We want to sell our own clipless pedal for mountain bikes, the kind that locks onto the cleat under a cycling shoe, and riders must be able to step in whichever face is up. Please design the left one; the right will follow from it. Plan for 200,000 left pedals a year. The pair should sell for about 60 dollars in shops, so I want each pedal to leave the factory for under 9.

It screws into any normal crank (9/16 inch x 20 tpi, left-hand thread) and goes on with a 15 mm pedal spanner or a 6 mm hex key. It takes the usual two-hole mountain cleat, about 33 mm long. Shoes are up to 100 mm wide and mustn't rub the crank when they point straight ahead. Keep it within 95 mm of the crank face and 40 mm high, because pedals hit rocks. I'd like 200 g or less.

A heavy rider puts 1,000 N on it all day, and it should take 1,500 N once without bending. A 300 N pull upward mustn't free the shoe, even at the easiest setting. Twisting the heel out should free it, somewhere between 10 and 20 degrees. Beginners want that to take about 7 N m and hard riders about 14, so it must be adjustable on the trail, stay where it's set, show its setting and have nothing to drop in the grass. It'll live in mud and get hosed down. Any bike shop should be able to take up bearing play.

The designer's answer:

## What the foot does to it

The rider's load acts at the middle of the binding, and the pedal hangs from the crank on one end of its spindle. A 100 mm shoe needs the binding's middle more than 50 mm from the crank face. I put it at 58.3, which leaves 8.3 mm beside the shoe. The crank end of the spindle then bears 1,000 N x 59.5 mm = 59.5 N m in its thread undercut.

The other loads are an upward pull of 300 N, a heel twist that must open the binding, and mud.

Below, x runs along the spindle toward the crank from the binding's middle, y runs forward, and z is height above the spindle's axis.

## Two bindings round one spindle

Each face gets a fixed hook in front for the cleat's nose and a sprung jaw behind for its tail. The second binding is the first one turned half round about the spindle, so the hook faces forward whichever side is up. Each jaw then lies under the other face's hook, and both faces use the same parts.

| Choice | Alternative | Why it loses |
|---|---|---|
| Loose balls on ground races | Cartridge bearings, 10 x 19 x 5 | The tube grows from 19 to 22 mm across and the pedal from 35 to 38 mm high, so it hits more rocks. Two bought bearings also cost more. |
| | Cartridge bearings, 8 x 16 x 5 | An 8 mm spindle has 22 N m / 50 mm³ = 440 MPa at 1,000 N, and 660 at 1,500 N, which is past yield. |
| Inner ball row at x = 22 | Inner row near the neck's mouth, x = 40 | The moment there rises from 23 to 41 N m. The spindle must grow to 11 mm and the cup to 18, which leaves 1.2 mm of wall in the neck. |
| Two torsion springs a jaw | One spring of the same wire | It would carry the whole 2,490 N mm: about 2,600 MPa. |
| Hook folded from the plate | Hook cast on the body | Steel cleats would wear the aluminium. |

## A spindle that is thin where it can be

The ball rows sit at x = 22 and −10. The balls bear at 30 degrees, so their lines of load meet the axis at 25.4 and −13.4. The outer row takes 1,000 x 25.4 / 38.7 = 655 N.

- **Inner race, 9.2 mm across:** 655 N x 35.3 mm / 76 mm³ = 304 MPa.
- **Thread undercut, 12.5 mm across with a 5.5 mm hole:** 59.5 N m / 185 mm³ = 322 MPa.

At 1,500 N they reach about 460 and 480 MPa. Case-hardened 16MnCr5 has a core that yields at around 600.

The hole runs 36 mm on from the hex socket and ends short of the inner race. It takes out 0.87 cm³ x 7.85 = 6.8 g; with a solid spindle the pedal would weigh 205 g.

The inner race is ground on the spindle itself. The outer one is a cone threaded on the tip, M6 x 0.75, with a keyed washer and a locknut. A 10 mm socket passes over washer and loose nut to set the cone, then an 8 mm one tightens the nut, and the washer's key keeps the cone from following. That is how a shop takes up play.

## Holding on, and letting go

The hook leaves 4 mm above the plate for the cleat's nose, and two arms folded down from it guide the nose to the middle. The jaw turns on a 3.9 mm bolt at y = −17.5. Its lip is bent so that an upward pull at its middle passes less than 2 mm from the pivot. Even if the jaw took all 300 N, that is under 600 N mm, against 696 from the springs at the easiest setting.

Stepping down pushes the tail against a 60 degree slope round the notch in the lip and swings the jaw back. Twisting the heel drives the tail up the notch's flank, then along a wing of the jaw, until it escapes. I estimate that at 13 to 14 degrees of twist. Ledges in the body stop the jaw at 18 degrees.

## Springs at their limit

The wire is 1.9 mm radially by 1.6 axially, wound 4.6 turns on a mean diameter of 7.5. A pair gives about 58 N mm a degree. The adjuster moves the springs' inner legs 2.5 mm. They touch the nut plate 11.9 mm below the pivot at the easiest setting and 10.3 at the hardest, so this winds them 13 degrees.

| Setting | Wind-up, jaw shut | Force at the lip, 10.6 mm up | At release, 14 degrees further |
|---|---|---|---|
| Easiest | 12 degrees | 66 N | 142 N |
| Hardest | 25 degrees | 137 N | 213 N |

With the jaw on its stop at the hardest setting, the wire bears 43 x 29 / 0.96 = about 1,300 MPa. That calls for oil-tempered chrome-silicon wire and leaves no room for more preload. A steel sleeve fills the space between coils and bolt.

## A screw that stays set and can't be lost

A hex-socket screw in the end bar pulls a nut plate against the spring legs. A square under its head sits between four ramped pads on a washer, so it clicks four times a turn, 14 clicks in all. The nut plate stops on the screw's shoulder at one end and on a pad of the body at the other. If the rider keeps unscrewing, the thread runs out after 2 mm, before the E-clip on the shank reaches the bar 2.4 mm away. The screw then turns idly and stays in the pedal. The nut plate carries a pointer, which shows in a slot of the opposite cleat plate.

## Made 200,000 times

The price rules out a machined body. It also decides for loose balls, and for a hook that comes out of the same die as its plate.

| Piece | Material | Process and what it asks |
|---|---|---|
| Body | Aluminium A380 | Pressure die cast with slides, bored, tapped, painted: draft, and windows open along the pull |
| Spindle | 16MnCr5 | Cold forged, turned, drilled, hardened, race ground: steps that leave the die |
| Cups, cone | 16MnCr5 | Cold formed, case hardened, ground: no undercuts |
| Cleat plates | DC01 sheet, 1.9 | Progressive die, then case hardened: soft for tight folds, hard for the cleat |
| Jaws | C45 sheet, 1.9 | Progressive die, hardened and tempered: bend radii of 1.5 thicknesses |
| Springs | Chrome-silicon wire | Coiled in both hands, stress relieved |
| Sleeves | S235 tube | Cut, zinc plated |
| Pivot bolts, tension screws | 23MnB4 | Cold headed, threads rolled, class 10.9 |
| Nut plates, tab and keyed washers | C45 | Stamped; the tab washer also coined |
| Locknut | C10C | Cold formed, tapped |
| Seal | NBR | Compression moulded |
| Cap | PP | Injection moulded, snaps in |

Balls (3/32 inch), M4 countersunk plate screws and E-clips are bought.

## Building it

1. Press the cups into the body.
2. On each face, fit nut plate, tab washer, tension screw and clip. Hold the springs on their sleeve with the jaw in the window, and push the pivot bolt through from the crank side with thread locker.
3. Draw each jaw back, push the cleat plate's tail in against it, swing the hook down into its lug and screw the plate down.
4. Grease the cups, load the inner balls, fit the seal and pass the spindle through.
5. Load the outer balls, add cone, keyed washer and locknut, set the play and snap in the cap.

## Against the brief

| Target | Verdict |
|---|---|
| Crank thread, 15 mm spanner, 6 mm key | Met as drawn: left-hand thread of 14.29 x 1.27 mm (9/16 inch x 20), hexagon 15 mm across flats, socket 6 mm across and 8 deep |
| Two-hole cleat, 33 mm | To be tested with gauge cleats |
| 100 mm shoe clears the crank | Met: 8.3 mm when centred and straight |
| Within 95 mm of the crank face | Met: 83 |
| 40 mm high | Met: 35, but larger springs will take some of the rest |
| 200 g | Probably **missed**: about 199 as drawn, but stronger springs will probably need more than the 1 g left |
| 1,000 N in use, 1,500 N once | Met in the spindle by calculation; body, bearings and fatigue to be tested |
| 300 N pull at the easiest setting | To be tested; by calculation the jaw stays shut if the cleat pulls at the middle of its lip |
| Release at 10 to 20 degrees | To be tested; estimated at 13 to 14 |
| 7 to 14 N m | Probably **short at both ends**: the force at release grows only 1.5 times from the easiest setting to the hardest, and over 14 degrees of twist the springs average only 58 x 19 = 1,100 N mm to 58 x 32 = 1,860. Doubling the force at release takes 12 + 14 = 26 degrees of adjustment, not 13, and would bring this wire to 56 x 29 / 0.96 = about 1,700 MPa. Stronger springs with more wire in them, a steeper notch and a longer adjuster travel must be worked out, then tested |
| Adjustable, stays set, shows its setting, nothing to drop | Met in layout; holding under vibration to be tested |
| Mud and hosing | To be tested; a lip seal and a cap close the bearings, but the cleat plates and jaws have no rust protection specified yet and need a coating that stands up to the cleat |
| Play taken up in a shop | Met in layout with ordinary 10 and 8 mm sockets, used in turn: the 16 mm bore leaves (16 − 11.5) / 2 = 2.2 mm round the cone's corners for the larger one's wall, and the keyed washer makes holding the cone needless. To be tried on a sample |
| Under 9 dollars | Not costed; served by the cast body, loose balls, folded hook and shared binding parts |

A weak spot I accept: 58.3 mm is a wide stance, and a shorter neck would bring the feet closer.

One I can't accept: at the easiest setting the jaw starts to swing back at a push of only about 66 N, so a foot pulled back may come free and the rider fall. This and harder release need stronger springs, and only 0.5 mm is left between coils and cleat plate for thicker wire and larger coils. The pedal must use some or all of the 5 mm of height still free under the brief, which adds weight; the drilled spindle leaves only about 1 g for it, so 200 g will probably still be missed.

Still to be done:

1. Measure how hard riders pull back, size springs, notch and adjuster to suit, and see that they fit within 40 mm of height; the model that follows still has the weaker springs. This and every test in the table must be done before release.
2. Test the drilled spindle's fatigue.
3. Try the two sockets on a sample.
4. Take the weight that the stronger springs add out of the body, or ask the buyer whether the pedal may pass 200 g. Until one of these is settled, the weight stays open.
5. Choose the coating for the cleat plates and jaws, and include it in the mud test.
6. Cost all pieces and the assembly at 200,000 a year against the 9 dollars, before release.

design.py (build123d, millimetres) builds the pieces and their assembly, and ends with product, the parts list, where each made piece names the folder of its shop programs. Its other words: bodies: what moves as one, the first standing still; joins: how the copies of a body hold; joints: a tree, each at 0 in the pose drawn; holds_by: the pair that keeps a setting, or hand, or load; stops: copies that meet at the end of a range; loops: pins that close a linkage; springs: their two ends; order: each copy with the way it comes from, and how far; show: about six seconds of the product at work; stands: false if it is held, hung or bolted down; mounted: what a wall, door or bench holds; along: threaded on before the wire is fixed; part_of: the larger machine; carries: the load of its use; yearly: how many are made in a year; spec: the ratings, loads, sizes and flows of such a product. Part 1 of 2:

FILE: design.py
"""Double-sided clipless bicycle pedal, left. X runs along the spindle toward the crank, Y forward."""
from math import acos, atan2, cos, degrees, hypot, radians, sin, tan

from build123d import *


# Sheet
T, K = 1.9, 0.38  # thickness of cleat plate and jaw, place of the neutral fibre in a bend

# Body; the lower half is the upper one turned about the spindle
DRAFT = 2
CAGE_ROW, CAGE_DRAFT = (0, 24.9, 31.1, 31.1), 3  # z, half width, jaw end, hook end
DOME = [(31.3, 0), (29.5, 7), (26.7, 14)]  # y, z outside the hook's end bar
CAGE_X, SIDE_R, END_R, CORNER_R = 0.3, 115, 75, 8
BEVEL_ROW, BEVEL_ANGLE, BEVEL_CORNER_R = (5, 28, 31.4, 31), 36, 12  # the bevel along the jaw's end bar
WINDOW_ROW, WINDOW_SIDE_R, WINDOW_END_R, WINDOW_CORNER_R = (14, 19.4, 28, 25.4), 1500, 110, 3
SIDE_TOP = [(-33, 7.1), (-7, 11), (3.5, 11), (15, 4.9), (33, 3)]  # y, z along a side bar
RAMP = [(9.6, 11.6, 2.5), (13.8, 3.8, 5), (19, 1.3, 0), (19, 0, 0)]  # x, z, radius along the hook's end bar
LUG_W, LUG_Y, LUG_TOP, BROW_R, RECESS_W, RECESS_Y = 15.4, 22.6, 13.2, 0.7, 10.2, 24.8
LEDGE = [(24.7, 0), (24.5, 6.2), (20, 8.2)]  # y, z under the plate's tongue
TUBE_R, NECK_R, NECK_END = 9.5, 10.2, 46
SEAT_Z, BOSS_W, SCREW_Y = 9.7, 8.4, 9.7
RIB_X, RIB_SIZE, RIB_TOP, RIB_BASE = 4.5, (1.5, 6), 10.6, (12.2, 7)
EAR_PAD_X, EAR_PAD_L, EAR_PAD_TOP = 18.3, 6, 8
STOP_X, STOP_Y = 14.6, -24  # ledges on which the open jaw stops
EDGE_R = 0.8

# Bearings
BALL_D, BALLS, BALL_CIRCLE_R = 2.381, 14, 5.8  # 3/32 inch balls
RACE_R, CONTACT = 1.3, 30  # the balls bear at this angle to their row's plane
RACE_OUT, RACE_BACK = ((RACE_R - BALL_D / 2) * f(radians(CONTACT)) for f in (cos, sin))  # a race's centre lies across the ball's from where they touch
ROOT_R, TRACK_R, RACE_END = BALL_CIRCLE_R + RACE_OUT - RACE_R, BALL_CIRCLE_R - RACE_OUT + RACE_R, RACE_R - RACE_BACK
INNER_ROW, OUTER_ROW = 22, -10  # both lie near the binding, so that the spindle is bent little where it is thin
CUP_SEAT_D, CUP_FIT, CUP_RIM, CUP_BACK, CUP_HOLE, CUP_EDGE = 16, 0.04, 2, 2.4, 10.4, 0.3
INNER_SHOULDER, OUTER_SHOULDER = INNER_ROW - CUP_BACK, OUTER_ROW + CUP_BACK
BORE_D, WAIST_D, WAIST_X, NECK_BORE, NECK_BORE_END = 13, 12.2, 6, 17, INNER_ROW + CUP_RIM + 0.5
CONE_D, CONE_AF, CONE_NOSE, CONE_HEX, CONE_BACK = 12.2, 10, 0.6, 2.6, 7.6  # lengths from the ball row
CONE_BORE, CONE_THREAD = 7, 3.6  # the thread starts where the balls' lines of load meet the axis, so that it is hardly bent
KEY_WASHER_D, KEY_WASHER_T, KEY_W, KEY_R = 9.8, 0.91, 1.4, 2.3
LOCKNUT_AF, LOCKNUT_H = 8, 3.2  # the cone's socket passes over nut and washer

# Spindle
CRANK_D, CRANK_PITCH = 14.29, 1.27  # pedal thread 9/16 inch x 20 tpi, left hand (ISO 6695)
CRANK_FACE, SPINDLE_END, CRANK_CHAMFER = 58.3, 71.3, 0.8
RELIEF_D, RELIEF_R, RELIEF_FLOOR, RELIEF_W = 12.5, 1, 1.3, 3  # thread undercut
FLANGE_D, FLANGE_X, FLANGE_CHAMFER = 18.6, 56.2, 0.5  # the flats end square on the flange
HEX_AF, HEX_X, HEX_CONE_X, HEX_CONE_R, HEX_TURN = 15, 49.3, 54.6, 8.8, -8  # for a 15 mm pedal spanner
SOCKET_AF, SOCKET_DEPTH = 6, 8
DRILL_D, DRILL_L, DRILL_POINT = 5.5, 36, 118  # a hole on from the socket, to save weight; it ends short of the inner race
COLLAR_D, COLLAR_FILLET, COLLAR_TAPER = 12.6, 0.8, (39, 44)
SHANK_D, SHANK_X, SHANK_CONE = 6.5, OUTER_ROW - 0.2, 1.3
TIP_D, TIP_PITCH, TIP_X, TIP_THREAD_END = 6, 0.75, -22.5, OUTER_ROW - 2.2  # M6 fine
TIP_BLANK = TIP_D - 0.65 * TIP_PITCH
SLOT_W, SLOT_R, SLOT_X, SLOT_RUN_OUT = 1.6, 2.2, -17.2, 10  # for the keyed washer

# Seal and cap
SEAL_D, SEAL_END_D, SEAL_END, SEAL_SLEEVE, SEAL_FIT, LIP_FIT = 18.8, 17, 49, 3.5, 0.3, 0.3
CAP_SEAT_D, CAP_X, CAP_L, CAP_WALL, CAP_SKIRT, CAP_CROWN = 18, -24.4, 3.6, 1.3, 1, 0.3
CAP_FIT = 0.2  # the skirt is this much larger than its seat, so that it seals all round
BEADS, BEAD_ARC, BEAD_R, BEAD_RAMP, BEAD_LAND, BEAD_BACK = 3, 40, 9.4, 0.6, 0.4, 0.5  # sloped both ways, so that a blade lifts the cap out
GROOVE_R, GROOVE_W = 9.5, 1.5  # for the beads

# Cleat plate and its hook, for two-hole mountain cleats (SPD pattern, about 33 long); outlines are x, y, corner radius
HOOK_Y, HOOK_R, HOOK_RISE, HOOK_NECK = 21.6, 1, 2, 4.7
ARM_X, ARM_ANGLE, ARM_R = 8.5, 75, 2.2
PLATE_EDGE = [(7.5, -16.5, 1), (5.8, -14.5, 2), (5.3, -9.5, 10), (3.5, -3.7, 6), (3.5, 6.3, 3), (14.2, 5.2, 1.3), (14.2, 7.9, 1.3),
              (5, 12.4, 3.5), (5, 15.4, 2), (6.5, 17.3, 1.5), (6.5, 19.3, 1), (HOOK_NECK, 20.5, 1)]
HOOK_EDGE = [(HOOK_NECK, 21, 0), (7.8, 19.6, 3), (ARM_X, 16.5, 0), (14.6, 16.5, 1.2), (14.6, 12, 1.2), (ARM_X, 12, 0), (4.4, 13.6, 1), (2.7, 17.8, 1)]
SCREW_HOLE, SCREW_D, SCREW_PITCH, SCREW_L, SCREW_HEAD, SCREW_MOUTH = 4.3, 4, 0.7, 10, 6, 5.2
GAUGE_W, GAUGE_FROM, GAUGE_TO = 2.6, 14.3, 19.65  # slot for the tension pointer
TICKS, TICK_X, TICK_Y, TICK_PITCH, TICK_SIZE = 5, 2.3, 13.8, 1.1, (1.4, 0.3, 0.2)

# Jaw; its back lies flat, with the pivot above the origin
PIVOT_Y, PIVOT_Z, PIVOT_HOLE = -17.5, 4.5, 4.1
JAW_LEAN, JAW_OPEN, JAW_BACK, JAW_HALF, JAW_FOOT = 22, 18, 7.9, 18, -3.6  # a twisted cleat's tail is free at about 14 degrees
EAR_R, EAR_TOP, JAW_R = 3.7, 4, 1.5 * T
LIP_Y, LIP_ANGLE, LIP_NECK = 7.5, 76, 7.6
WING_X, WING_ANGLE = 7.8, 75  # the wings' front edges are the cams on which a twisted cleat pushes the jaw back
ARCH = [(3.7, 2.9, 4), (11, JAW_FOOT, 1)]  # kept low, so that the ties to the ears bear the tightest setting
NOTCH = [(4, 2.9, 1.5), (2, 1.5, 1.5)]
LIP_EDGE = [(14.5, 0.1, 1), (14.5, 4.2, 1), (11.5, 4.2, 2), (7, 3, 3), *NOTCH]  # from the end of the lip's bend; the wings stand ahead of the lip
LEAD_IN, LEAD_DEPTH = 60, 1.5  # the slope round the notch, down which the cleat's tail slides

# Pivot bolt
BOLT_D, BOLT_THREAD, BOLT_PITCH, BOLT_SEAT, BOLT_TIP = 3.9, 5, 0.8, 24.4, -21.5  # M5 under the head
BOLT_HEAD_D, BOLT_HEAD_H, BOLT_HEAD_R, BOLT_SOCKET, BOLT_SOCKET_DEPTH = 6.8, 2, 1.5, 3, 1.5  # a low head on a pad, for a full diameter of thread
BOLT_HOLE, BOLT_HOLE_END, BOLT_SPOT, BOLT_PAD, BOLT_MOUTH = 4, -21.8, 12, (5, 7.4), 5.1  # the mouth clears the bolt's plain neck

# Springs of flat-sided wire, on a sleeve
WIRE_W, WIRE_T, COIL_R, COIL_PITCH, COIL_TURNS, COIL_X = 1.6, 1.9, 3.75, 1.85, 4, 4.45  # the pitch leaves room for the wire to thicken inside the coil
JAW_LEG, CRANK_ANGLE, NUT_LEG = 6, 70, 4.8
PRELOAD = 24  # degrees: 7.5 take up the play of coil, sleeve and ears, and 12 are left at the slackest setting
SLEEVE_D, SLEEVE_WALL, SLEEVE_L = 5.2, 0.5, 31  # it fills the room between coils and bolt, and the jaw's ears keep it under both coils

# Tension adjuster
ADJUST_Z, ADJUST_SEAT, ADJUST_D, ADJUST_PITCH, ADJUST_L, ADJUST_HOLE, ADJUST_TRAVEL = -2.8, -29.5, 4, 0.7, 15.3, 5, 2.5
ADJUST_BOSS_W, ADJUST_BOSS_H, ADJUST_BOSS_R, ADJUST_BOSS_BACK = 7.6, 9.5, 2.8, -28.6
BOSS_FOOT, BOSS_NOSE = -(LEDGE[2][1] + 0.2), -24.3  # the boss ends well behind the springs' legs
REST_Y, REST_SIZE = 14.5, (6, 3)  # a pad on which the slack nut plate rests
SHOULDER_D, UNDERCUT_D = 4.8, 3.1  # the screw's plain shank, and the thread's undercut at its end
BUTTON_D, BUTTON_H, BUTTON_TOP, BUTTON_SOCKET, BUTTON_SOCKET_DEPTH = 7.6, 2.5, 4.6, 3, 1.7
CLICK_AF, CLICK_R, CLICK_H = 5.4, 0.3, 0.3  # a square under the head, whose edges ride up the washer's ramps
CLICK_LIFT, CLICK_RAMP = 0.15, (10, 22)  # each ramp follows the square's edge between these angles of turn
CLIP_D, CLIP_GROOVE, CLIP_T, CLIP_MOUTH, CLIP_PLAY = 7, 3.2, 0.6, 2.7, 0.05  # E-clip DIN 6799 3.2
CLIP_AT = 8.2  # from the head: the thread runs out of the nut plate before the clip meets the end bar
TAB_WASHER_D, TAB_WASHER_T, TAB_WASHER_HOLE, TAB_SPAN, TAB_W = 7.6, 0.76, 5, 11, 2
NUT_T, NUT_LOBE_HALF, NUT_LOBE_TOP = 2.28, 3.5, 4  # the lobe stands between the springs and keeps them apart
NUT_BAR, NUT_BAR_TOP, NUT_BAR_BOTTOM, POINTER_W, POINTER_L = 6.2, -3, -6, 2.3, 8.4


def bend_run(angle, radius):
    """Length of flat that a bend takes up."""
    return radians(angle) * (radius + K * T)


def mirrored(half):
    """A whole outline from its right half."""
    return half + [(-x, y, r) for x, y, r in reversed(half)]


def outline(corners):
    """A face from corners x, y, radius."""
    with BuildSketch(mode=Mode.PRIVATE) as face:
        with BuildLine():
            FilletPolyline([c[:2] for c in corners], radius=[c[2] for c in corners], close=True)
        make_face()
    return face.sketch


def fold(sheet, a, b, angle, radius):
    """Bends up what lies left of the line from a to b, the middle of the bend."""
    run, along = bend_run(angle, radius), Vector(b) - Vector(a)
    start = Plane(a, along, (0, 0, 1))
    start.origin -= start.y_dir * run / 2
    hinge = Axis(start.origin + (0, 0, T + radius), along)
    room = Solid.make_box(along.length, 40, 40, start.offset(-20))
    zone = Solid.make_box(along.length, run, T, start)
    flange = ((sheet & room) - zone).translate(-start.y_dir * run)
    sections = []  # across the bend, each turned to its place
    for share in (i / 8 for i in range(9)):
        shift = start.y_dir * run * share
        section = (sheet & zone.translate(shift)).faces().sort_by(Axis(start.origin, start.y_dir))[0]
        sections.append(section.translate(-shift).rotate(hinge, angle * share))
    widens = sections[-1].area - sections[0].area > 1
    bend = Solid.make_loft([section.outer_wire() for section in sections]) if widens else Solid.revolve(sections[0], angle, hinge)
    return sheet - room + bend + flange.rotate(hinge, angle)


def bend_pair(x, y0, y1, angle, radius):
    """Two bends along Y, which start at x and -x."""
    x += bend_run(angle, radius) / 2
    return [((x, y1), (x, y0), angle, radius), ((-x, y0), (-x, y1), angle, radius)]


def bend_across(y, half, angle, radius):
    """A bend along X, which starts at y."""
    y += bend_run(angle, radius) / 2
    return (-half, y), (half, y), angle, radius


def on_back(out, up, opened=0):
    """y and z of a point of the jaw, given out from the pivot and up along the back."""
    lean = radians(JAW_LEAN - opened)
    return PIVOT_Y - out * cos(lean) + up * sin(lean), PIVOT_Z + out * sin(lean) + up * cos(lean)


# The plate's flat and bends; the shut jaw stops on its tail
PLATE_TOP = SEAT_Z + T
PLATE_TAIL = PIVOT_Y - (JAW_BACK - T) / cos(radians(JAW_LEAN)) + (PLATE_TOP - PIVOT_Z) * tan(radians(JAW_LEAN))
HOOK_FLAT = 2 * HOOK_Y + 2 * bend_run(90, HOOK_R) + HOOK_RISE
PLATE_FLAT = [(PLATE_EDGE[0][0], PLATE_TAIL, 1), *PLATE_EDGE, *[(x, HOOK_FLAT - y, r) for x, y, r in HOOK_EDGE]]
PLATE_BENDS = [*bend_pair(ARM_X, HOOK_FLAT - 17, HOOK_FLAT - 11.5, ARM_ANGLE, ARM_R),
               bend_across(HOOK_Y + bend_run(90, HOOK_R) + HOOK_RISE, 15, 90, HOOK_R), bend_across(HOOK_Y, 15, 90, HOOK_R)]
AXLE_Z = PLATE_TOP + 2 * HOOK_R + HOOK_RISE + T

# The jaw's flat and bends; the open jaw stops with its foot on the ledges
EAR_START = JAW_HALF - T - JAW_R
EAR_END = EAR_START + bend_run(90, JAW_R)
EAR_X = EAR_END + JAW_BACK - T - JAW_R
LIP_START = LIP_Y + bend_run(LIP_ANGLE, JAW_R)
JAW_FLAT = [*ARCH, (EAR_X + EAR_R, JAW_FOOT, EAR_R), (EAR_X + EAR_R, EAR_TOP, EAR_R),
            (EAR_START - 0.6, EAR_TOP, 3), (LIP_NECK, 6.2, 1.9), (LIP_NECK, LIP_START + LIP_EDGE[0][1], 0), *[(x, LIP_START + y, r) for x, y, r in LIP_EDGE]]
LEAD_EDGE = [(2 * NOTCH[0][0] - NOTCH[1][0], 2 * NOTCH[0][1] - NOTCH[1][1], 0), NOTCH[1]]  # the notch's flanks, run on past the lip
JAW_BENDS = [*bend_pair(WING_X, LIP_START, LIP_START + 5, WING_ANGLE, JAW_R), bend_across(LIP_Y, 15, LIP_ANGLE, JAW_R),
             *bend_pair(EAR_START, -5, 5, 90, JAW_R)]
FOOT_Y, FOOT_Z = on_back(JAW_BACK, JAW_FOOT, JAW_OPEN)
STOP_Z = FOOT_Z - (STOP_Y - FOOT_Y) * tan(radians(JAW_LEAN - JAW_OPEN))

# The spring's outer leg bears on the flat of the jaw's foot; the inner one is cranked to hang below the pivot
LEG_SEAT = JAW_BACK - T - 0.03
COIL_START = 180 - JAW_LEAN + degrees(atan2(-JAW_FOOT, LEG_SEAT) - acos((COIL_R + WIRE_T / 2) / hypot(JAW_FOOT, LEG_SEAT)))
COIL_ANGLE = 360 * COIL_TURNS + COIL_START + CRANK_ANGLE
COIL_L = COIL_PITCH * COIL_ANGLE / 360
NUT_TIP = COIL_R * (2 * cos(radians(CRANK_ANGLE)) - 1), -2 * COIL_R * sin(radians(CRANK_ANGLE)) - NUT_LEG  # y, z from the pivot
NUT_Y = PIVOT_Y + NUT_TIP[0] + WIRE_T / 2

# Slackest, the nut plate stops on its pad; tightest, on the screw's shoulder, so that both still lift for a click
NUT_SLACK = -REST_Y - NUT_T
NUT_TIGHT = NUT_SLACK - ADJUST_TRAVEL
NUT_TRAVEL = [NUT_SLACK - NUT_Y, NUT_TIGHT - NUT_Y]
CLICK_FLOOR = TAB_WASHER_T - CLICK_LIFT
HEAD_Y = ADJUST_SEAT - CLICK_FLOOR
SHOULDER_L = NUT_TIGHT - HEAD_Y


def plan(z, half, jaw_end, hook_end, side_r, end_r, corner_r, x=0):
    """An outline of four arcs with round corners, at height z."""
    with BuildSketch(Plane.XY.offset(z), mode=Mode.PRIVATE) as arcs:
        with Locations((x + side_r - half, 0)):
            Circle(side_r)
        for centre, radius, turn in (((x + half - side_r, 0), side_r, 180), ((0, end_r - jaw_end), end_r, 90), ((0, hook_end - end_r), end_r, -90)):
            with Locations(Location(centre, turn)):
                Circle(radius, mode=Mode.INTERSECT)
        fillet(arcs.vertices(), corner_r)
    return arcs.sketch


def lug_prism():
    """The drafted sides of the lug ahead of the hook."""
    return Solid.extrude_taper(Face.make_rect(LUG_W, 30, Plane((0, 25, 0))), (0, 0, LUG_TOP + 1), DRAFT)

def half_cage():
    """Side bars, end bars and screw bosses above the parting."""
    with BuildPart() as bevel:
        with Locations((0, -25, BEVEL_ROW[0] + 2)):
            Box(60, 20, 4)
        extrude(plan(*BEVEL_ROW, SIDE_R, END_R + BEVEL_ROW[2] - CAGE_ROW[2], BEVEL_CORNER_R, CAGE_X), 4, (0, 0, 1), taper=BEVEL_ANGLE, mode=Mode.SUBTRACT)
    with BuildPart() as lug:
        with BuildSketch(Plane.YZ):
            Polygon((33, 0), (33, LUG_TOP), (LUG_Y + 0.2, LUG_TOP), (LUG_Y, SEAT_Z), (LEDGE[2][0] + 0.1, SEAT_Z), *LEDGE[::-1], align=None)
        extrude(amount=LUG_W, both=True)
        add(lug_prism(), mode=Mode.INTERSECT)
        fillet(lug.edges().group_by(Axis.Z)[-1].filter_by(Axis.Y), EDGE_R)
    shell = extrude(plan(*CAGE_ROW, SIDE_R, END_R, CORNER_R, CAGE_X), 14, taper=CAGE_DRAFT)
    window = extrude(-plan(*WINDOW_ROW, WINDOW_SIDE_R, WINDOW_END_R, WINDOW_CORNER_R).face(), 15, taper=DRAFT)
    with BuildPart() as rise:
        with BuildSketch(Plane.XZ.offset(-33)):
            add(outline(mirrored(RAMP)))
        extrude(amount=11)
        add(window, mode=Mode.SUBTRACT)
        add(lug.part)
        with BuildSketch(Plane.XY.offset(SEAT_Z)):
            with Locations((0, RECESS_Y - 5)):
                RectangleRounded(RECESS_W, 10, 0.8)
        extrude(amount=5, taper=-DRAFT, mode=Mode.SUBTRACT)
        add(shell, mode=Mode.INTERSECT)
    with BuildPart() as cage:
        with BuildSketch(Plane.YZ) as side:
            with BuildLine():
                Polyline(SIDE_TOP[-1], (SIDE_TOP[-1][0], 0), (SIDE_TOP[0][0], 0), *SIDE_TOP[:3])
                ThreePointArc(SIDE_TOP[2:])
            make_face()
            for crest, radius in ((SIDE_TOP[1], 30), (SIDE_TOP[2], 5)):
                fillet(side.vertices().sort_by_distance(crest)[0], radius)
        extrude(amount=30, both=True)
        add(shell, mode=Mode.INTERSECT)
        walls = [edge for face in cage.faces().filter_by(GeomType.CONE) for edge in face.edges()]
        fillet([edge for edge in walls if edge.bounding_box().min.Z > 1], EDGE_R)
        add(window, mode=Mode.SUBTRACT)
        add(rise.part)
        with BuildSketch(Plane.YZ, mode=Mode.PRIVATE) as dome:
            with BuildLine():
                ThreePointArc(DOME)
                Polyline(DOME[0], (35, 0), (35, DOME[2][1]), DOME[2])
            make_face()
        end_axis = Axis((0, CAGE_ROW[3] - END_R, 0), (0, 0, 1))
        revolve(dome.sketch.rotate(end_axis, -25).faces(), end_axis, 50, mode=Mode.SUBTRACT)
        brow = cage.edges().filter_by_position(Axis.Z, LUG_TOP - EDGE_R, LUG_TOP).filter_by(lambda edge: edge.bounding_box().min.Y > RECESS_Y + 1)
        fillet(brow, BROW_R)
        add(bevel.part, mode=Mode.SUBTRACT)
        # Pads beside the jaw's ears, ledges under its foot, and pads for the pivot bolt's head and the slack nut plate
        for xs, y, size, top in (((EAR_PAD_X + 1.5, -EAR_PAD_X - 1.5), PIVOT_Y, (3, EAR_PAD_L), EAR_PAD_TOP),
                                 ((STOP_X + 2.5, -STOP_X - 2.5), STOP_Y - 1.7, (5, 3.6), STOP_Z), ((BOLT_SEAT - 1.2,), PIVOT_Y, BOLT_PAD, EAR_PAD_TOP),
                                 ((0,), REST_Y - REST_SIZE[1] / 2, REST_SIZE, EAR_PAD_TOP)):
            with BuildSketch():
                with Locations([(x, y) for x in xs]):
                    RectangleRounded(*size, 1.3)
            extrude(amount=top, taper=DRAFT)
        # Seat of the plate, with a rib each side of its waist
        with BuildSketch():
            SlotCenterToCenter(2 * SCREW_Y, BOSS_W, rotation=90)
        extrude(amount=SEAT_Z, taper=DRAFT)
        with BuildSketch(Plane.XY.offset(SEAT_Z - 4)):
            RectangleRounded(*RIB_BASE, 0.8)
        extrude(amount=4, taper=DRAFT)
        with BuildSketch(Plane.XY.offset(RIB_TOP - 3)):
            with Locations((RIB_X, 0), (-RIB_X, 0)):
                RectangleRounded(*RIB_SIZE, 0.5)
        extrude(amount=3, taper=DRAFT)
    return cage.part


def adjuster_room():
    """Hole and seat of the tension screw, with notches for the washer's tabs."""
    seat = Plane((0, ADJUST_SEAT, ADJUST_Z), (1, 0, 0), (0, -1, 0))
    with BuildPart() as room:
        with BuildSketch(seat):
            Circle(TAB_WASHER_D / 2 + 0.3)
            SlotOverall(TAB_SPAN + 0.6, TAB_W + 0.4)
        extrude(amount=3)
        with BuildSketch(seat):
            Circle(ADJUST_HOLE / 2 + 0.25)
        extrude(amount=ADJUST_SEAT - BOSS_NOSE - 0.4, taper=DRAFT)
    return room.part

def body_blank():
    """The body without its bore and drilled holes."""
    half, room = half_cage(), adjuster_room()
    with BuildPart() as boss:  # round the tension screw
        with BuildSketch(Plane.XY.offset(BOSS_FOOT)):
            with Locations((0, (ADJUST_BOSS_BACK + BOSS_NOSE) / 2)):
                Rectangle(ADJUST_BOSS_W, BOSS_NOSE - ADJUST_BOSS_BACK)
        extrude(amount=ADJUST_BOSS_H, taper=DRAFT)
        fillet(boss.edges().group_by(Axis.Z)[-1].filter_by(Axis.Y), ADJUST_BOSS_R)
    with BuildPart() as blank:
        add([half, half.rotate(Axis.X, 180), boss.part, boss.part.rotate(Axis.X, 180)])
        with BuildSketch(Plane.XZ) as tube:
            Polygon((-21, 0), (NECK_END, 0), (NECK_END, NECK_R), (20, NECK_R), (16, TUBE_R), (-21, TUBE_R), align=None)
            fillet(tube.vertices().sort_by_distance((NECK_END, NECK_R))[0], EDGE_R)
            fillet(tube.vertices().sort_by_distance((16, TUBE_R))[0], 10)
        revolve(axis=Axis.X)
        seams = [edge for edge in blank.edges(Select.NEW) if edge.geom_type not in (GeomType.LINE, GeomType.CIRCLE)]
        fillet([edge for edge in seams if edge.center().X > CAGE_ROW[1] - 2], EDGE_R)  # the neck's root
        add([room, room.rotate(Axis.X, 180)], mode=Mode.SUBTRACT)
    return blank.part


def make_body():
    blank = body_blank()
    with BuildPart() as body:
        add(blank)
        with BuildSketch():  # seats of cap, cups and seal
            Polygon((-26, 0), (NECK_END, 0), (NECK_END, NECK_BORE / 2), (NECK_BORE_END, NECK_BORE / 2), (NECK_BORE_END, CUP_SEAT_D / 2),
                    (INNER_SHOULDER, CUP_SEAT_D / 2), (INNER_SHOULDER, BORE_D / 2), (WAIST_X, WAIST_D / 2),
                    (OUTER_SHOULDER, BORE_D / 2), (OUTER_SHOULDER, CUP_SEAT_D / 2), (CAP_X + CAP_L, CUP_SEAT_D / 2), (CAP_X + CAP_L, GROOVE_R),
                    (CAP_X + CAP_L - GROOVE_W, GROOVE_R), (CAP_X + CAP_L - GROOVE_W, CAP_SEAT_D / 2), (-26, CAP_SEAT_D / 2), align=None)
        revolve(axis=Axis.X, mode=Mode.SUBTRACT)
        with Locations([Rot(turn, 0, 0) * Pos(0, y, SEAT_Z) for turn in (0, 180) for y in (SCREW_Y, -SCREW_Y)]):
            CounterSinkHole(SCREW_D / 2, SCREW_MOUTH / 2, SEAT_Z, 90)
        for side in (1, -1):
            with BuildSketch(Plane.XY.offset(side * PIVOT_Z)):
                with Locations((0, side * PIVOT_Y)):
                    Polygon((BOLT_HOLE_END, 0), (26, 0), (26, BOLT_SPOT / 2), (BOLT_SEAT, BOLT_SPOT / 2), (BOLT_SEAT, BOLT_MOUTH / 2), (BOLT_SEAT - BOLT_PITCH, BOLT_MOUTH / 2),
                            (BOLT_SEAT - BOLT_PITCH, BOLT_THREAD / 2), (17, BOLT_THREAD / 2), (17, BOLT_HOLE / 2), (BOLT_HOLE_END, BOLT_HOLE / 2), align=None)
            revolve(axis=Axis((0, side * PIVOT_Y, side * PIVOT_Z), (1, 0, 0)), mode=Mode.SUBTRACT)
    return body.part


# The spindle's profile, x and radius: from the tip's shoulder to the race, from the race to the hexagon, and on to the flange
RACE_X, RACE_RIM = INNER_ROW - RACE_BACK, ROOT_R + RACE_R
SHANK = [(SHANK_X - SHANK_CONE, TIP_BLANK / 2), (SHANK_X, SHANK_D / 2), (RACE_X - 2, ROOT_R), (RACE_X, ROOT_R)]
COLLAR = [(RACE_X + RACE_R, RACE_RIM), (COLLAR_TAPER[0], RACE_RIM), (COLLAR_TAPER[1], COLLAR_D / 2), (HEX_X - COLLAR_FILLET, COLLAR_D / 2)]
HEAD = [(HEX_X, HEX_AF / 2 - 0.1), (HEX_CONE_X, HEX_CONE_R), (FLANGE_X, HEX_CONE_R), (FLANGE_X + FLANGE_CHAMFER, FLANGE_D / 2)]


def make_spindle():
    with BuildPart() as spindle:
        with BuildSketch():
            with BuildLine():
                Polyline(COLLAR)
                root = JernArc(COLLAR[-1], (1, 0), COLLAR_FILLET, 90)
                flange = Polyline(root @ 1, *HEAD, (CRANK_FACE, FLANGE_D / 2), (CRANK_FACE, RELIEF_D / 2 + RELIEF_R))
                relief = JernArc(flange @ 1, (0, -1), RELIEF_R, 90)
                Polyline(relief @ 1, (CRANK_FACE + RELIEF_FLOOR, RELIEF_D / 2), (CRANK_FACE + RELIEF_W, CRANK_D / 2),
                         (SPINDLE_END - CRANK_CHAMFER, CRANK_D / 2), (SPINDLE_END, CRANK_D / 2 - CRANK_CHAMFER), (SPINDLE_END, 0),
                         (TIP_X, 0), (TIP_X, TIP_D / 2 - 0.6), (TIP_X + 0.6, TIP_D / 2), (TIP_THREAD_END, TIP_D / 2), (TIP_THREAD_END, TIP_BLANK / 2), *SHANK)
                RadiusArc(COLLAR[0], SHANK[-1], RACE_R)
            make_face()
        revolve(axis=Axis.X)
        with BuildSketch(Plane.YZ.offset(HEX_X)):
            Circle(FLANGE_D)
            RegularPolygon(HEX_AF / 2, 6, major_radius=False, mode=Mode.SUBTRACT)
        extrude(amount=FLANGE_X - HEX_X, mode=Mode.SUBTRACT)
        with BuildSketch(Plane.YZ.offset(SPINDLE_END)):
            RegularPolygon(SOCKET_AF / 2, 6, major_radius=False)
        extrude(amount=-SOCKET_DEPTH, mode=Mode.SUBTRACT)
        drill_end = SPINDLE_END - SOCKET_DEPTH - DRILL_L
        with BuildSketch():
            Polygon((drill_end - DRILL_D / 2 / tan(radians(DRILL_POINT / 2)), 0), (SPINDLE_END, 0), (SPINDLE_END, DRILL_D / 2), (drill_end, DRILL_D / 2), align=None)
        revolve(axis=Axis.X, mode=Mode.SUBTRACT)
        with BuildSketch():
            with Locations((SLOT_X - 5, SLOT_R + SLOT_RUN_OUT)):
                SlotCenterToCenter(10, 2 * SLOT_RUN_OUT)
        extrude(amount=SLOT_W / 2, both=True, mode=Mode.SUBTRACT)
    return spindle.part


def make_cup():
    """The ball row lies at z = 0, the mouth opens upward."""
    with BuildPart() as cup:
        with BuildSketch(Plane.XZ):
            outside = (CUP_SEAT_D + CUP_FIT) / 2
            add(outline([(CUP_HOLE / 2, -CUP_BACK, 0), (outside, -CUP_BACK, CUP_EDGE), (outside, CUP_RIM, 0),
                         (TRACK_R, CUP_RIM, 0), (TRACK_R, -RACE_END, RACE_R), (CUP_HOLE / 2, -RACE_END, 0)]))
        revolve()
    return cup.part


def make_cone():
    """The ball row lies at z = 0, the hexagon above."""
    with BuildPart() as cone:
        with BuildSketch(Plane.XZ):
            add(outline([(CONE_BORE / 2, -CONE_NOSE, 0), (ROOT_R, -CONE_NOSE, 0), (ROOT_R, RACE_END, RACE_R), (CONE_D / 2, RACE_END, 0.3),
                         (CONE_D / 2, CONE_BACK, 0.3), (TIP_D / 2, CONE_BACK, 0), (TIP_D / 2, CONE_THREAD, 0), (CONE_BORE / 2, CONE_THREAD, 0.4)]))
        revolve()
        with BuildSketch(Plane.XY.offset(CONE_HEX)):
            Circle(CONE_D)
            RegularPolygon(CONE_AF / 2, 6, major_radius=False, mode=Mode.SUBTRACT)
        extrude(amount=CONE_BACK, mode=Mode.SUBTRACT)
    return cone.part


def make_keyed_washer():
    with BuildPart() as washer:
        with BuildSketch():
            Circle(KEY_WASHER_D / 2)
            Circle(TIP_D / 2 + 0.1, mode=Mode.SUBTRACT)
            with Locations((KEY_R + 1, 0)):
                RectangleRounded(2, KEY_W, 0.45)
        extrude(amount=KEY_WASHER_T)
    return washer.part


def make_locknut():
    with BuildPart() as nut:
        with BuildSketch():
            RegularPolygon(LOCKNUT_AF / 2, 6, major_radius=False)
            Circle(TIP_D / 2, mode=Mode.SUBTRACT)
        extrude(amount=LOCKNUT_H)
    return nut.part


def make_ball():
    with BuildPart() as ball:
        Sphere(BALL_D / 2)
    return ball.part


def make_seal():
    """A sleeve in the neck's mouth, a collar outside it, and a lip on the spindle."""
    top, sleeve, lip = SEAL_END - NECK_END, NECK_BORE / 2 + SEAL_FIT, COLLAR_D / 2 - LIP_FIT
    with BuildPart() as seal:
        with BuildSketch(Plane.XZ):
            Polygon((sleeve - 1.3, -SEAL_SLEEVE), (sleeve - 0.5, -SEAL_SLEEVE), (sleeve, 0.8 - SEAL_SLEEVE), (sleeve, 0), (SEAL_D / 2, 0), (SEAL_END_D / 2, top),
                    (lip + 0.4, top), (lip, top - 0.5), (lip, top - 0.9), (sleeve - 1.4, top - 2), align=None)  # sleeve and lip
        revolve()
    return seal.part


def make_cap():
    """The crown points up, the skirt down."""
    r, crest = (CAP_SEAT_D + CAP_FIT) / 2, BEAD_RAMP - CAP_L
    with BuildPart() as cap:
        with BuildSketch(Plane.XZ) as section:
            with BuildLine():
                Polyline((0, CAP_CROWN), (0, CAP_CROWN - CAP_WALL), (r - CAP_SKIRT - 0.1, CAP_CROWN - CAP_WALL), (r - CAP_SKIRT, -CAP_L), (r - 0.3, -CAP_L), (r, crest), (r, 0))
                TangentArc((0, CAP_CROWN), (r, 0), tangent=(1, 0))
            make_face()
            fillet([section.vertices().sort_by_distance(corner)[0] for corner in ((r, 0), (r - CAP_SKIRT, -1))], 0.5)
        revolve()
        for i in range(BEADS):
            with BuildSketch(Plane.XZ.rotated((0, 0, 360 * i / BEADS - BEAD_ARC / 2))):
                Polygon((r - 0.3, -CAP_L), (BEAD_R, crest), (BEAD_R, crest + BEAD_LAND), (r, crest + BEAD_LAND + BEAD_BACK), (r - 0.3, crest + BEAD_LAND + BEAD_BACK), align=None)
            revolve(revolution_arc=BEAD_ARC)
    return cap.part


def make_cleat_plate():
    with BuildPart() as flat:
        with BuildSketch():
            add(outline(mirrored(PLATE_FLAT)))
            with Locations((0, (GAUGE_FROM + GAUGE_TO) / 2)):
                Rectangle(GAUGE_W, GAUGE_TO - GAUGE_FROM, mode=Mode.SUBTRACT)
        extrude(amount=T)
        with Locations((0, SCREW_Y, T), (0, -SCREW_Y, T)):
            CounterSinkHole(SCREW_HOLE / 2, SCREW_HEAD / 2 + 0.1, counter_sink_angle=90)
        with Locations([(TICK_X, TICK_Y + i * TICK_PITCH, T - TICK_SIZE[2] / 2) for i in range(TICKS)]):
            Box(*TICK_SIZE, mode=Mode.SUBTRACT)
    plate = flat.part
    for bend in PLATE_BENDS:
        plate = fold(plate, *bend)
    return plate


def make_jaw():
    with BuildPart() as flat:
        with BuildSketch():
            add(outline(mirrored(JAW_FLAT)))
            with Locations((EAR_X, 0), (-EAR_X, 0)):
                Circle(PIVOT_HOLE / 2, mode=Mode.SUBTRACT)
        extrude(amount=T)
        with BuildSketch(Plane.XY.offset(LEAD_DEPTH)):  # the lead-in
            add(outline(mirrored([(x, LIP_START + y, r) for x, y, r in LEAD_EDGE])))
        extrude(amount=-LEAD_DEPTH, taper=LEAD_IN - 90, mode=Mode.SUBTRACT)
    jaw = flat.part
    for bend in JAW_BENDS:
        jaw = fold(jaw, *bend)
    return jaw


def make_spring(hand):
    """Wound along Z from the inner leg; hand 1 is right, -1 left."""
    start = Plane.XZ.rotated((0, 0, -CRANK_ANGLE))
    with BuildPart() as spring:
        with BuildLine() as coil:
            Helix(COIL_PITCH, COIL_L, COIL_R, lefthand=False)
        with BuildSketch(Plane.XZ):
            with Locations((COIL_R, 0)):
                Rectangle(WIRE_T, WIRE_W)
        sweep(path=coil.line, is_frenet=True)
    wound = spring.part.rotate(Axis.Z, -CRANK_ANGLE)
    with BuildPart() as spring:
        add(wound)
        with BuildSketch(Plane.XZ.rotated((0, 0, COIL_START))):
            with Locations((COIL_R, COIL_L)):
                Rectangle(WIRE_T, WIRE_W)
        extrude(amount=-JAW_LEG)
        with BuildLine() as leg:
            crank = JernArc(start.x_dir * COIL_R, start.z_dir, COIL_R, CRANK_ANGLE)
            PolarLine(crank @ 1, NUT_LEG, -90)
        with BuildSketch(start):
            with Locations((COIL_R, 0)):
                Rectangle(WIRE_T, WIRE_W)
        sweep(path=leg.line)
    return spring.part if hand > 0 else spring.part.mirror(Plane.XY)


def make_right_spring():
    return make_spring(1)


def make_left_spring():
    return make_spring(-1)


def make_spring_sleeve():
    with BuildPart() as sleeve:
        Cylinder(SLEEVE_D / 2, SLEEVE_L)
        Hole(SLEEVE_D / 2 - SLEEVE_WALL)
    return sleeve.part


BOLT_L, BOLT_THREAD_L, BOLT_BLANK = BOLT_SEAT - BOLT_TIP, BOLT_SEAT - EAR_PAD_X - 0.1, BOLT_THREAD - 0.65 * BOLT_PITCH


def make_pivot_bolt():
    with BuildPart() as bolt:
        with BuildSketch(Plane.XZ):
            add(outline([(0, -BOLT_L, 0), (BOLT_D / 2, -BOLT_L, 0.4), (BOLT_D / 2, -BOLT_THREAD_L - 0.4, 0), (BOLT_BLANK / 2, -BOLT_THREAD_L, 0),
                         (BOLT_THREAD / 2, -BOLT_THREAD_L, 0), (BOLT_THREAD / 2, -BOLT_PITCH, 0), (BOLT_BLANK / 2, -BOLT_PITCH, 0), (BOLT_BLANK / 2, 0, 0),
                         (BOLT_HEAD_D / 2, 0, 0.3), (BOLT_HEAD_D / 2, BOLT_HEAD_H, BOLT_HEAD_R), (0, BOLT_HEAD_H, 0)]))
        revolve()
        with BuildSketch(Plane.XY.offset(BOLT_HEAD_H)):
            RegularPolygon(BOLT_SOCKET / 2, 6, major_radius=False)
        extrude(amount=-BOLT_SOCKET_DEPTH, mode=Mode.SUBTRACT)
    return bolt.part

NUT_EDGE = [(POINTER_W / 2, -POINTER_L, 0.95), (POINTER_W / 2, NUT_BAR_BOTTOM, 1), (NUT_BAR, NUT_BAR_BOTTOM, 1), (NUT_BAR, NUT_BAR_TOP, 1),
            (NUT_LOBE_HALF, NUT_BAR_TOP, 0.2), (NUT_LOBE_HALF, NUT_LOBE_TOP, 1)]


def make_nut_plate():
    with BuildPart() as plate:
        with BuildSketch():
            add(outline(mirrored(NUT_EDGE)))
        extrude(amount=NUT_T)
        Hole(ADJUST_D / 2)
    return plate.part


def click_pads():
    """Four pads on the washer's coined floor, each with a ramp to either side."""
    with BuildPart() as pad:
        for z, turn in zip((CLICK_FLOOR, TAB_WASHER_T), map(radians, CLICK_RAMP)):
            nose, run = CLICK_AF / 2 / cos(turn), CLICK_AF / 2 + CLICK_R
            x, y = nose + run * sin(turn), run * cos(turn)
            with BuildSketch(Plane.XY.offset(z)):
                Polygon((nose, 0), (x, -y), (TAB_SPAN, -y), (TAB_SPAN, y), (x, y), align=None)
        loft()
    return [place * pad.part for place in PolarLocations(0, 4)]


def make_tab_washer():
    pads = click_pads()
    with BuildPart() as washer:
        with BuildSketch():
            Circle(TAB_SPAN)
        extrude(amount=CLICK_FLOOR)
        add(pads)
        with BuildSketch() as face:
            Circle(TAB_WASHER_D / 2)
            SlotOverall(TAB_SPAN, TAB_W)
            fillet([v for v in face.vertices() if abs(v.X) < TAB_WASHER_D / 2], 0.4)
            Circle(TAB_WASHER_HOLE / 2, mode=Mode.SUBTRACT)
        extrude(amount=TAB_WASHER_T, mode=Mode.INTERSECT)
    return washer.part


BUTTON = [(BUTTON_D / 2, CLICK_H), (BUTTON_D / 2, CLICK_H + 0.6), (BUTTON_TOP / 2, BUTTON_H)]  # r, z
ADJUST_BLANK, ADJUST_THREAD_END = ADJUST_D - 0.65 * ADJUST_PITCH, -SHOULDER_L - ADJUST_PITCH


def make_tension_screw():
    with BuildPart() as screw:
        with BuildSketch(Plane.XZ):
            Polygon((0, -ADJUST_L), (ADJUST_D / 2, -ADJUST_L), (ADJUST_D / 2, ADJUST_THREAD_END), (UNDERCUT_D / 2, ADJUST_THREAD_END), (UNDERCUT_D / 2, -SHOULDER_L),
                    (SHOULDER_D / 2, -SHOULDER_L), (SHOULDER_D / 2, CLICK_H), *BUTTON, (0, BUTTON_H), align=None)
            with Locations((CLIP_GROOVE / 2, -CLIP_AT)):
                Rectangle(SHOULDER_D, CLIP_T + CLIP_PLAY, align=(Align.MIN, Align.MAX), mode=Mode.SUBTRACT)
        revolve()
        with BuildSketch():
            RectangleRounded(CLICK_AF, CLICK_AF, CLICK_R)
        extrude(amount=CLICK_H)
        with BuildSketch(Plane.XY.offset(BUTTON_H)):
            RegularPolygon(BUTTON_SOCKET / 2, 6, major_radius=False)
        extrude(amount=-BUTTON_SOCKET_DEPTH, mode=Mode.SUBTRACT)
    return screw.part


def make_clip():
    with BuildPart() as clip:
        with BuildSketch():
            Circle(CLIP_D / 2)
            Circle(CLIP_GROOVE / 2, mode=Mode.SUBTRACT)
            Rectangle(CLIP_D, CLIP_MOUTH, align=(Align.MIN, Align.CENTER), mode=Mode.SUBTRACT)
        extrude(amount=CLIP_T)
    return clip.part


def make_plate_screw():
    with BuildPart() as screw:
        with BuildSketch(Plane.XZ):
            Polygon((0, -SCREW_L), (SCREW_D / 2 - 0.4, -SCREW_L), (SCREW_D / 2, 0.4 - SCREW_L), (SCREW_D / 2, (SCREW_D - SCREW_HEAD) / 2 - 0.1), (SCREW_HEAD / 2, -0.1), (SCREW_HEAD / 2, 0), (0, 0), align=None)
        revolve()
        for turn in (0, 90):  # cross recess
            with BuildSketch(Plane.XZ.rotated((0, 0, turn))):
                Polygon((-1.9, 0), (-0.6, -2.2), (0.6, -2.2), (1.9, 0), align=None)
            extrude(amount=0.45, both=True, mode=Mode.SUBTRACT)
        with BuildSketch():
            RegularPolygon(1.35, 4)
        extrude(amount=-1.8, taper=15, mode=Mode.SUBTRACT)
    return screw.part


AXLE = Pos(0, 0, AXLE_Z)
FACES = [AXLE, AXLE * Rot(180, 0, 0)]


def inboard(x, y=0, z=0):
    """A place whose Z points toward the crank."""
    return Plane.YZ.shift_origin((0, y, z)).offset(x).location


def outboard(x):
    """A place on the spindle whose Z points away from the crank."""
    return Plane((x, 0, 0), (0, 1, 0), (-1, 0, 0)).location


def rearward(y):
    """A place on the tension screw whose Z points out through the end bar."""
    return Pos(0, y, ADJUST_Z) * Rot(90, 0, 0)

if __name__ == "__main__":
    cup, ball, plate, jaw, bolt = make_cup(), make_ball(), make_cleat_plate(), make_jaw(), make_pivot_bolt()
    right_spring, left_spring, nut_plate, tab_washer = make_right_spring(), make_left_spring(), make_nut_plate(), make_tab_washer()
    sleeve, tension_screw, clip, plate_screw = make_spring_sleeve(), make_tension_screw(), make_clip(), make_plate_screw()
    shaft = AXLE * Rot(HEX_TURN, 0, 0)
    jaw_place = Pos(0, *on_back(JAW_BACK, 0)) * Rot(-90 - JAW_LEAN, 0, 180)
    assembly = Compound(children=[
        AXLE * make_body(),  # Body-1
        shaft * make_spindle(),  # Spindle-1
        *[AXLE * place * cup for place in (inboard(INNER_ROW), outboard(OUTER_ROW))],  # Cup
        *[AXLE * inboard(x) * place * ball for x in (INNER_ROW, OUTER_ROW) for place in PolarLocations(BALL_CIRCLE_R, BALLS)],  # Ball
        shaft * outboard(OUTER_ROW) * make_cone(),  # Cone-1
        shaft * outboard(OUTER_ROW - CONE_BACK) * make_keyed_washer(),  # Keyed washer-1
        shaft * outboard(OUTER_ROW - CONE_BACK - KEY_WASHER_T) * make_locknut(),  # Locknut-1
        AXLE * inboard(NECK_END) * make_seal(),  # Seal-1
        AXLE * outboard(CAP_X) * make_cap(),  # Cap-1
        *[face * Pos(0, 0, SEAT_Z) * plate for face in FACES],  # Cleat plate
        *[face * Pos(0, y, PLATE_TOP) * plate_screw for face in FACES for y in (SCREW_Y, -SCREW_Y)],  # Plate screw
        *[face * jaw_place * jaw for face in FACES],  # Jaw
        *[face * inboard(BOLT_SEAT, PIVOT_Y, PIVOT_Z) * bolt for face in FACES],  # Pivot bolt
        *[face * inboard(COIL_X, PIVOT_Y, PIVOT_Z) * right_spring for face in FACES],  # Right spring
        *[face * inboard(-COIL_X, PIVOT_Y, PIVOT_Z) * left_spring for face in FACES],  # Left spring
        *[face * inboard(0, PIVOT_Y, PIVOT_Z) * sleeve for face in FACES],  # Spring sleeve
        *[face * rearward(NUT_Y + NUT_T) * nut_plate for face in FACES],  # Nut plate
        *[face * rearward(ADJUST_SEAT) * tab_washer for face in FACES],  # Tab washer
        *[face * rearward(HEAD_Y) * tension_screw for face in FACES],  # Tension screw
        *[face * rearward(HEAD_Y + CLIP_AT + CLIP_T) * Rot(0, 0, -90) * clip for face in FACES],  # Clip
    ])

SIDES = [(1, 1), (2, -1)]  # each binding's number, and the sign of its y and z
INNER_BALLS, OUTER_BALLS = ([f"Ball-{row * BALLS + i + 1}" for i in range(BALLS)] for row in (0, 1))


def on_side(s, x, y, z):
    return [x, s * y, AXLE_Z + s * z]


def spring_ends(n, s, hand):
    """The tips of a spring's legs, on the nut plate and on the jaw."""
    start = radians(COIL_START)
    jaw_tip = PIVOT_Y + COIL_R * cos(start) - JAW_LEG * sin(start), PIVOT_Z + COIL_R * sin(start) + JAW_LEG * cos(start)
    nut_tip = PIVOT_Y + NUT_TIP[0], PIVOT_Z + NUT_TIP[1]
    return {"copy": f"{'Right' if hand > 0 else 'Left'} spring-{n}", "from": [f"nut plate {n}", on_side(s, hand * COIL_X, *nut_tip)],
            "to": [f"jaw {n}", on_side(s, hand * (COIL_X + COIL_L), *jaw_tip)]}


def binding_steps(n, s):
    return [{"put": [f"Nut plate-{n}"], "from": [0, 0, s], "travel": 25},
            {"put": [f"Tab washer-{n}"], "from": [0, -s, 0], "travel": 10},
            {"put": [f"Tension screw-{n}"], "from": [0, -s, 0], "travel": 25},
            {"put": [f"Clip-{n}"], "from": [0, 0, s], "travel": 25},
            {"group": f"springs {n}", "steps": [{"put": [f"Spring sleeve-{n}"]}, {"put": [f"Right spring-{n}"], "from": [1, 0, 0], "travel": 15},
                                                {"put": [f"Left spring-{n}"], "from": [-1, 0, 0], "travel": 15}]},
            {"put": [f"@springs {n}"], "from": [0, 0, s], "travel": 25},
            {"put": [f"Jaw-{n}"], "from": [0, -0.2 * s, s], "travel": 25},
            {"put": [f"Pivot bolt-{n}"], "from": [1, 0, 0], "travel": 50}]


def plate_steps(n, s):
    """The plate's tail is pushed in against the jaw, and its hook swung down into the lug."""
    return [{"put": [f"Cleat plate-{n}"], "turn": {"at": on_side(s, 0, PLATE_TAIL, PLATE_TOP), "axis": [1, 0, 0], "angle": 12}, "from": [0, s, 0.2 * s], "travel": 50},
            {"put": [f"Plate screw-{2 * n - 1}", f"Plate screw-{2 * n}"], "from": [0, 0, s], "travel": 20}]


def thread(male, d, pitch, start, end):
    return {"male": male, "d": d, "pitch": pitch, "from": list(start), "to": list(end)}


product = {
    "name": "Clipless bicycle pedal",
    "yearly": 200000,
    "pieces": {
        "Body": {"folder": "body", "material": "aluminium A380", "finish": "#26272a paint",
                 "threads": [thread(False, BOLT_THREAD, BOLT_PITCH, (BOLT_SEAT - BOLT_PITCH, s * PIVOT_Y, s * PIVOT_Z), (EAR_PAD_X, s * PIVOT_Y, s * PIVOT_Z)) for _, s in SIDES]},
        "Spindle": {"folder": "spindle", "material": "case-hardening steel 16MnCr5", "finish": "blackened steel",
                    "threads": [thread(True, TIP_D, TIP_PITCH, (TIP_X, 0, 0), (TIP_THREAD_END, 0, 0)),
                                {**thread(True, CRANK_D, CRANK_PITCH, (SPINDLE_END, 0, 0), (CRANK_FACE + RELIEF_W, 0, 0)), "left": True}]},
        "Cup": {"folder": "cup", "material": "case-hardening steel 16MnCr5", "finish": "steel"},
        "Ball": {"bought": f"BALL {BALL_D}"},
        "Cone": {"folder": "cone", "material": "case-hardening steel 16MnCr5", "finish": "steel",
                 "threads": [thread(False, TIP_D, TIP_PITCH, (0, 0, CONE_THREAD), (0, 0, CONE_BACK))]},
        "Keyed washer": {"folder": "keyed_washer", "material": "steel C45", "finish": "zinc steel"},
        "Locknut": {"folder": "locknut", "material": "cold-heading steel C10C", "finish": "zinc steel",
                    "threads": [thread(False, TIP_D, TIP_PITCH, (0, 0, 0), (0, 0, LOCKNUT_H))]},
        "Seal": {"folder": "seal", "material": "rubber NBR", "finish": "black rubber"},
        "Cap": {"folder": "cap", "material": "PP", "finish": "#26272a plastic"},
        "Cleat plate": {"folder": "cleat_plate", "material": "steel DC01", "finish": "#8a8a88 steel"},
        "Plate screw": {"bought": "countersunk screw M4x10, small head D6, cross recess, class 8.8, with locking patch", "finish": "zinc steel", "material": "steel",
                        "threads": [thread(True, SCREW_D, SCREW_PITCH, (0, 0, -1.3), (0, 0, -SCREW_L))]},
        "Jaw": {"folder": "jaw", "material": "steel C45", "finish": "#8a8a88 steel"},
        "Pivot bolt": {"folder": "pivot_bolt", "material": "bolt steel 23MnB4", "finish": "zinc steel",
                       "threads": [thread(True, BOLT_THREAD, BOLT_PITCH, (0, 0, 0), (0, 0, -BOLT_THREAD_L))]},
        "Right spring": {"folder": "right_spring", "material": "spring steel", "finish": "blackened steel"},
        "Left spring": {"folder": "left_spring", "material": "spring steel", "finish": "blackened steel"},
        "Spring sleeve": {"folder": "spring_sleeve", "material": "mild steel S235", "finish": "zinc steel"},
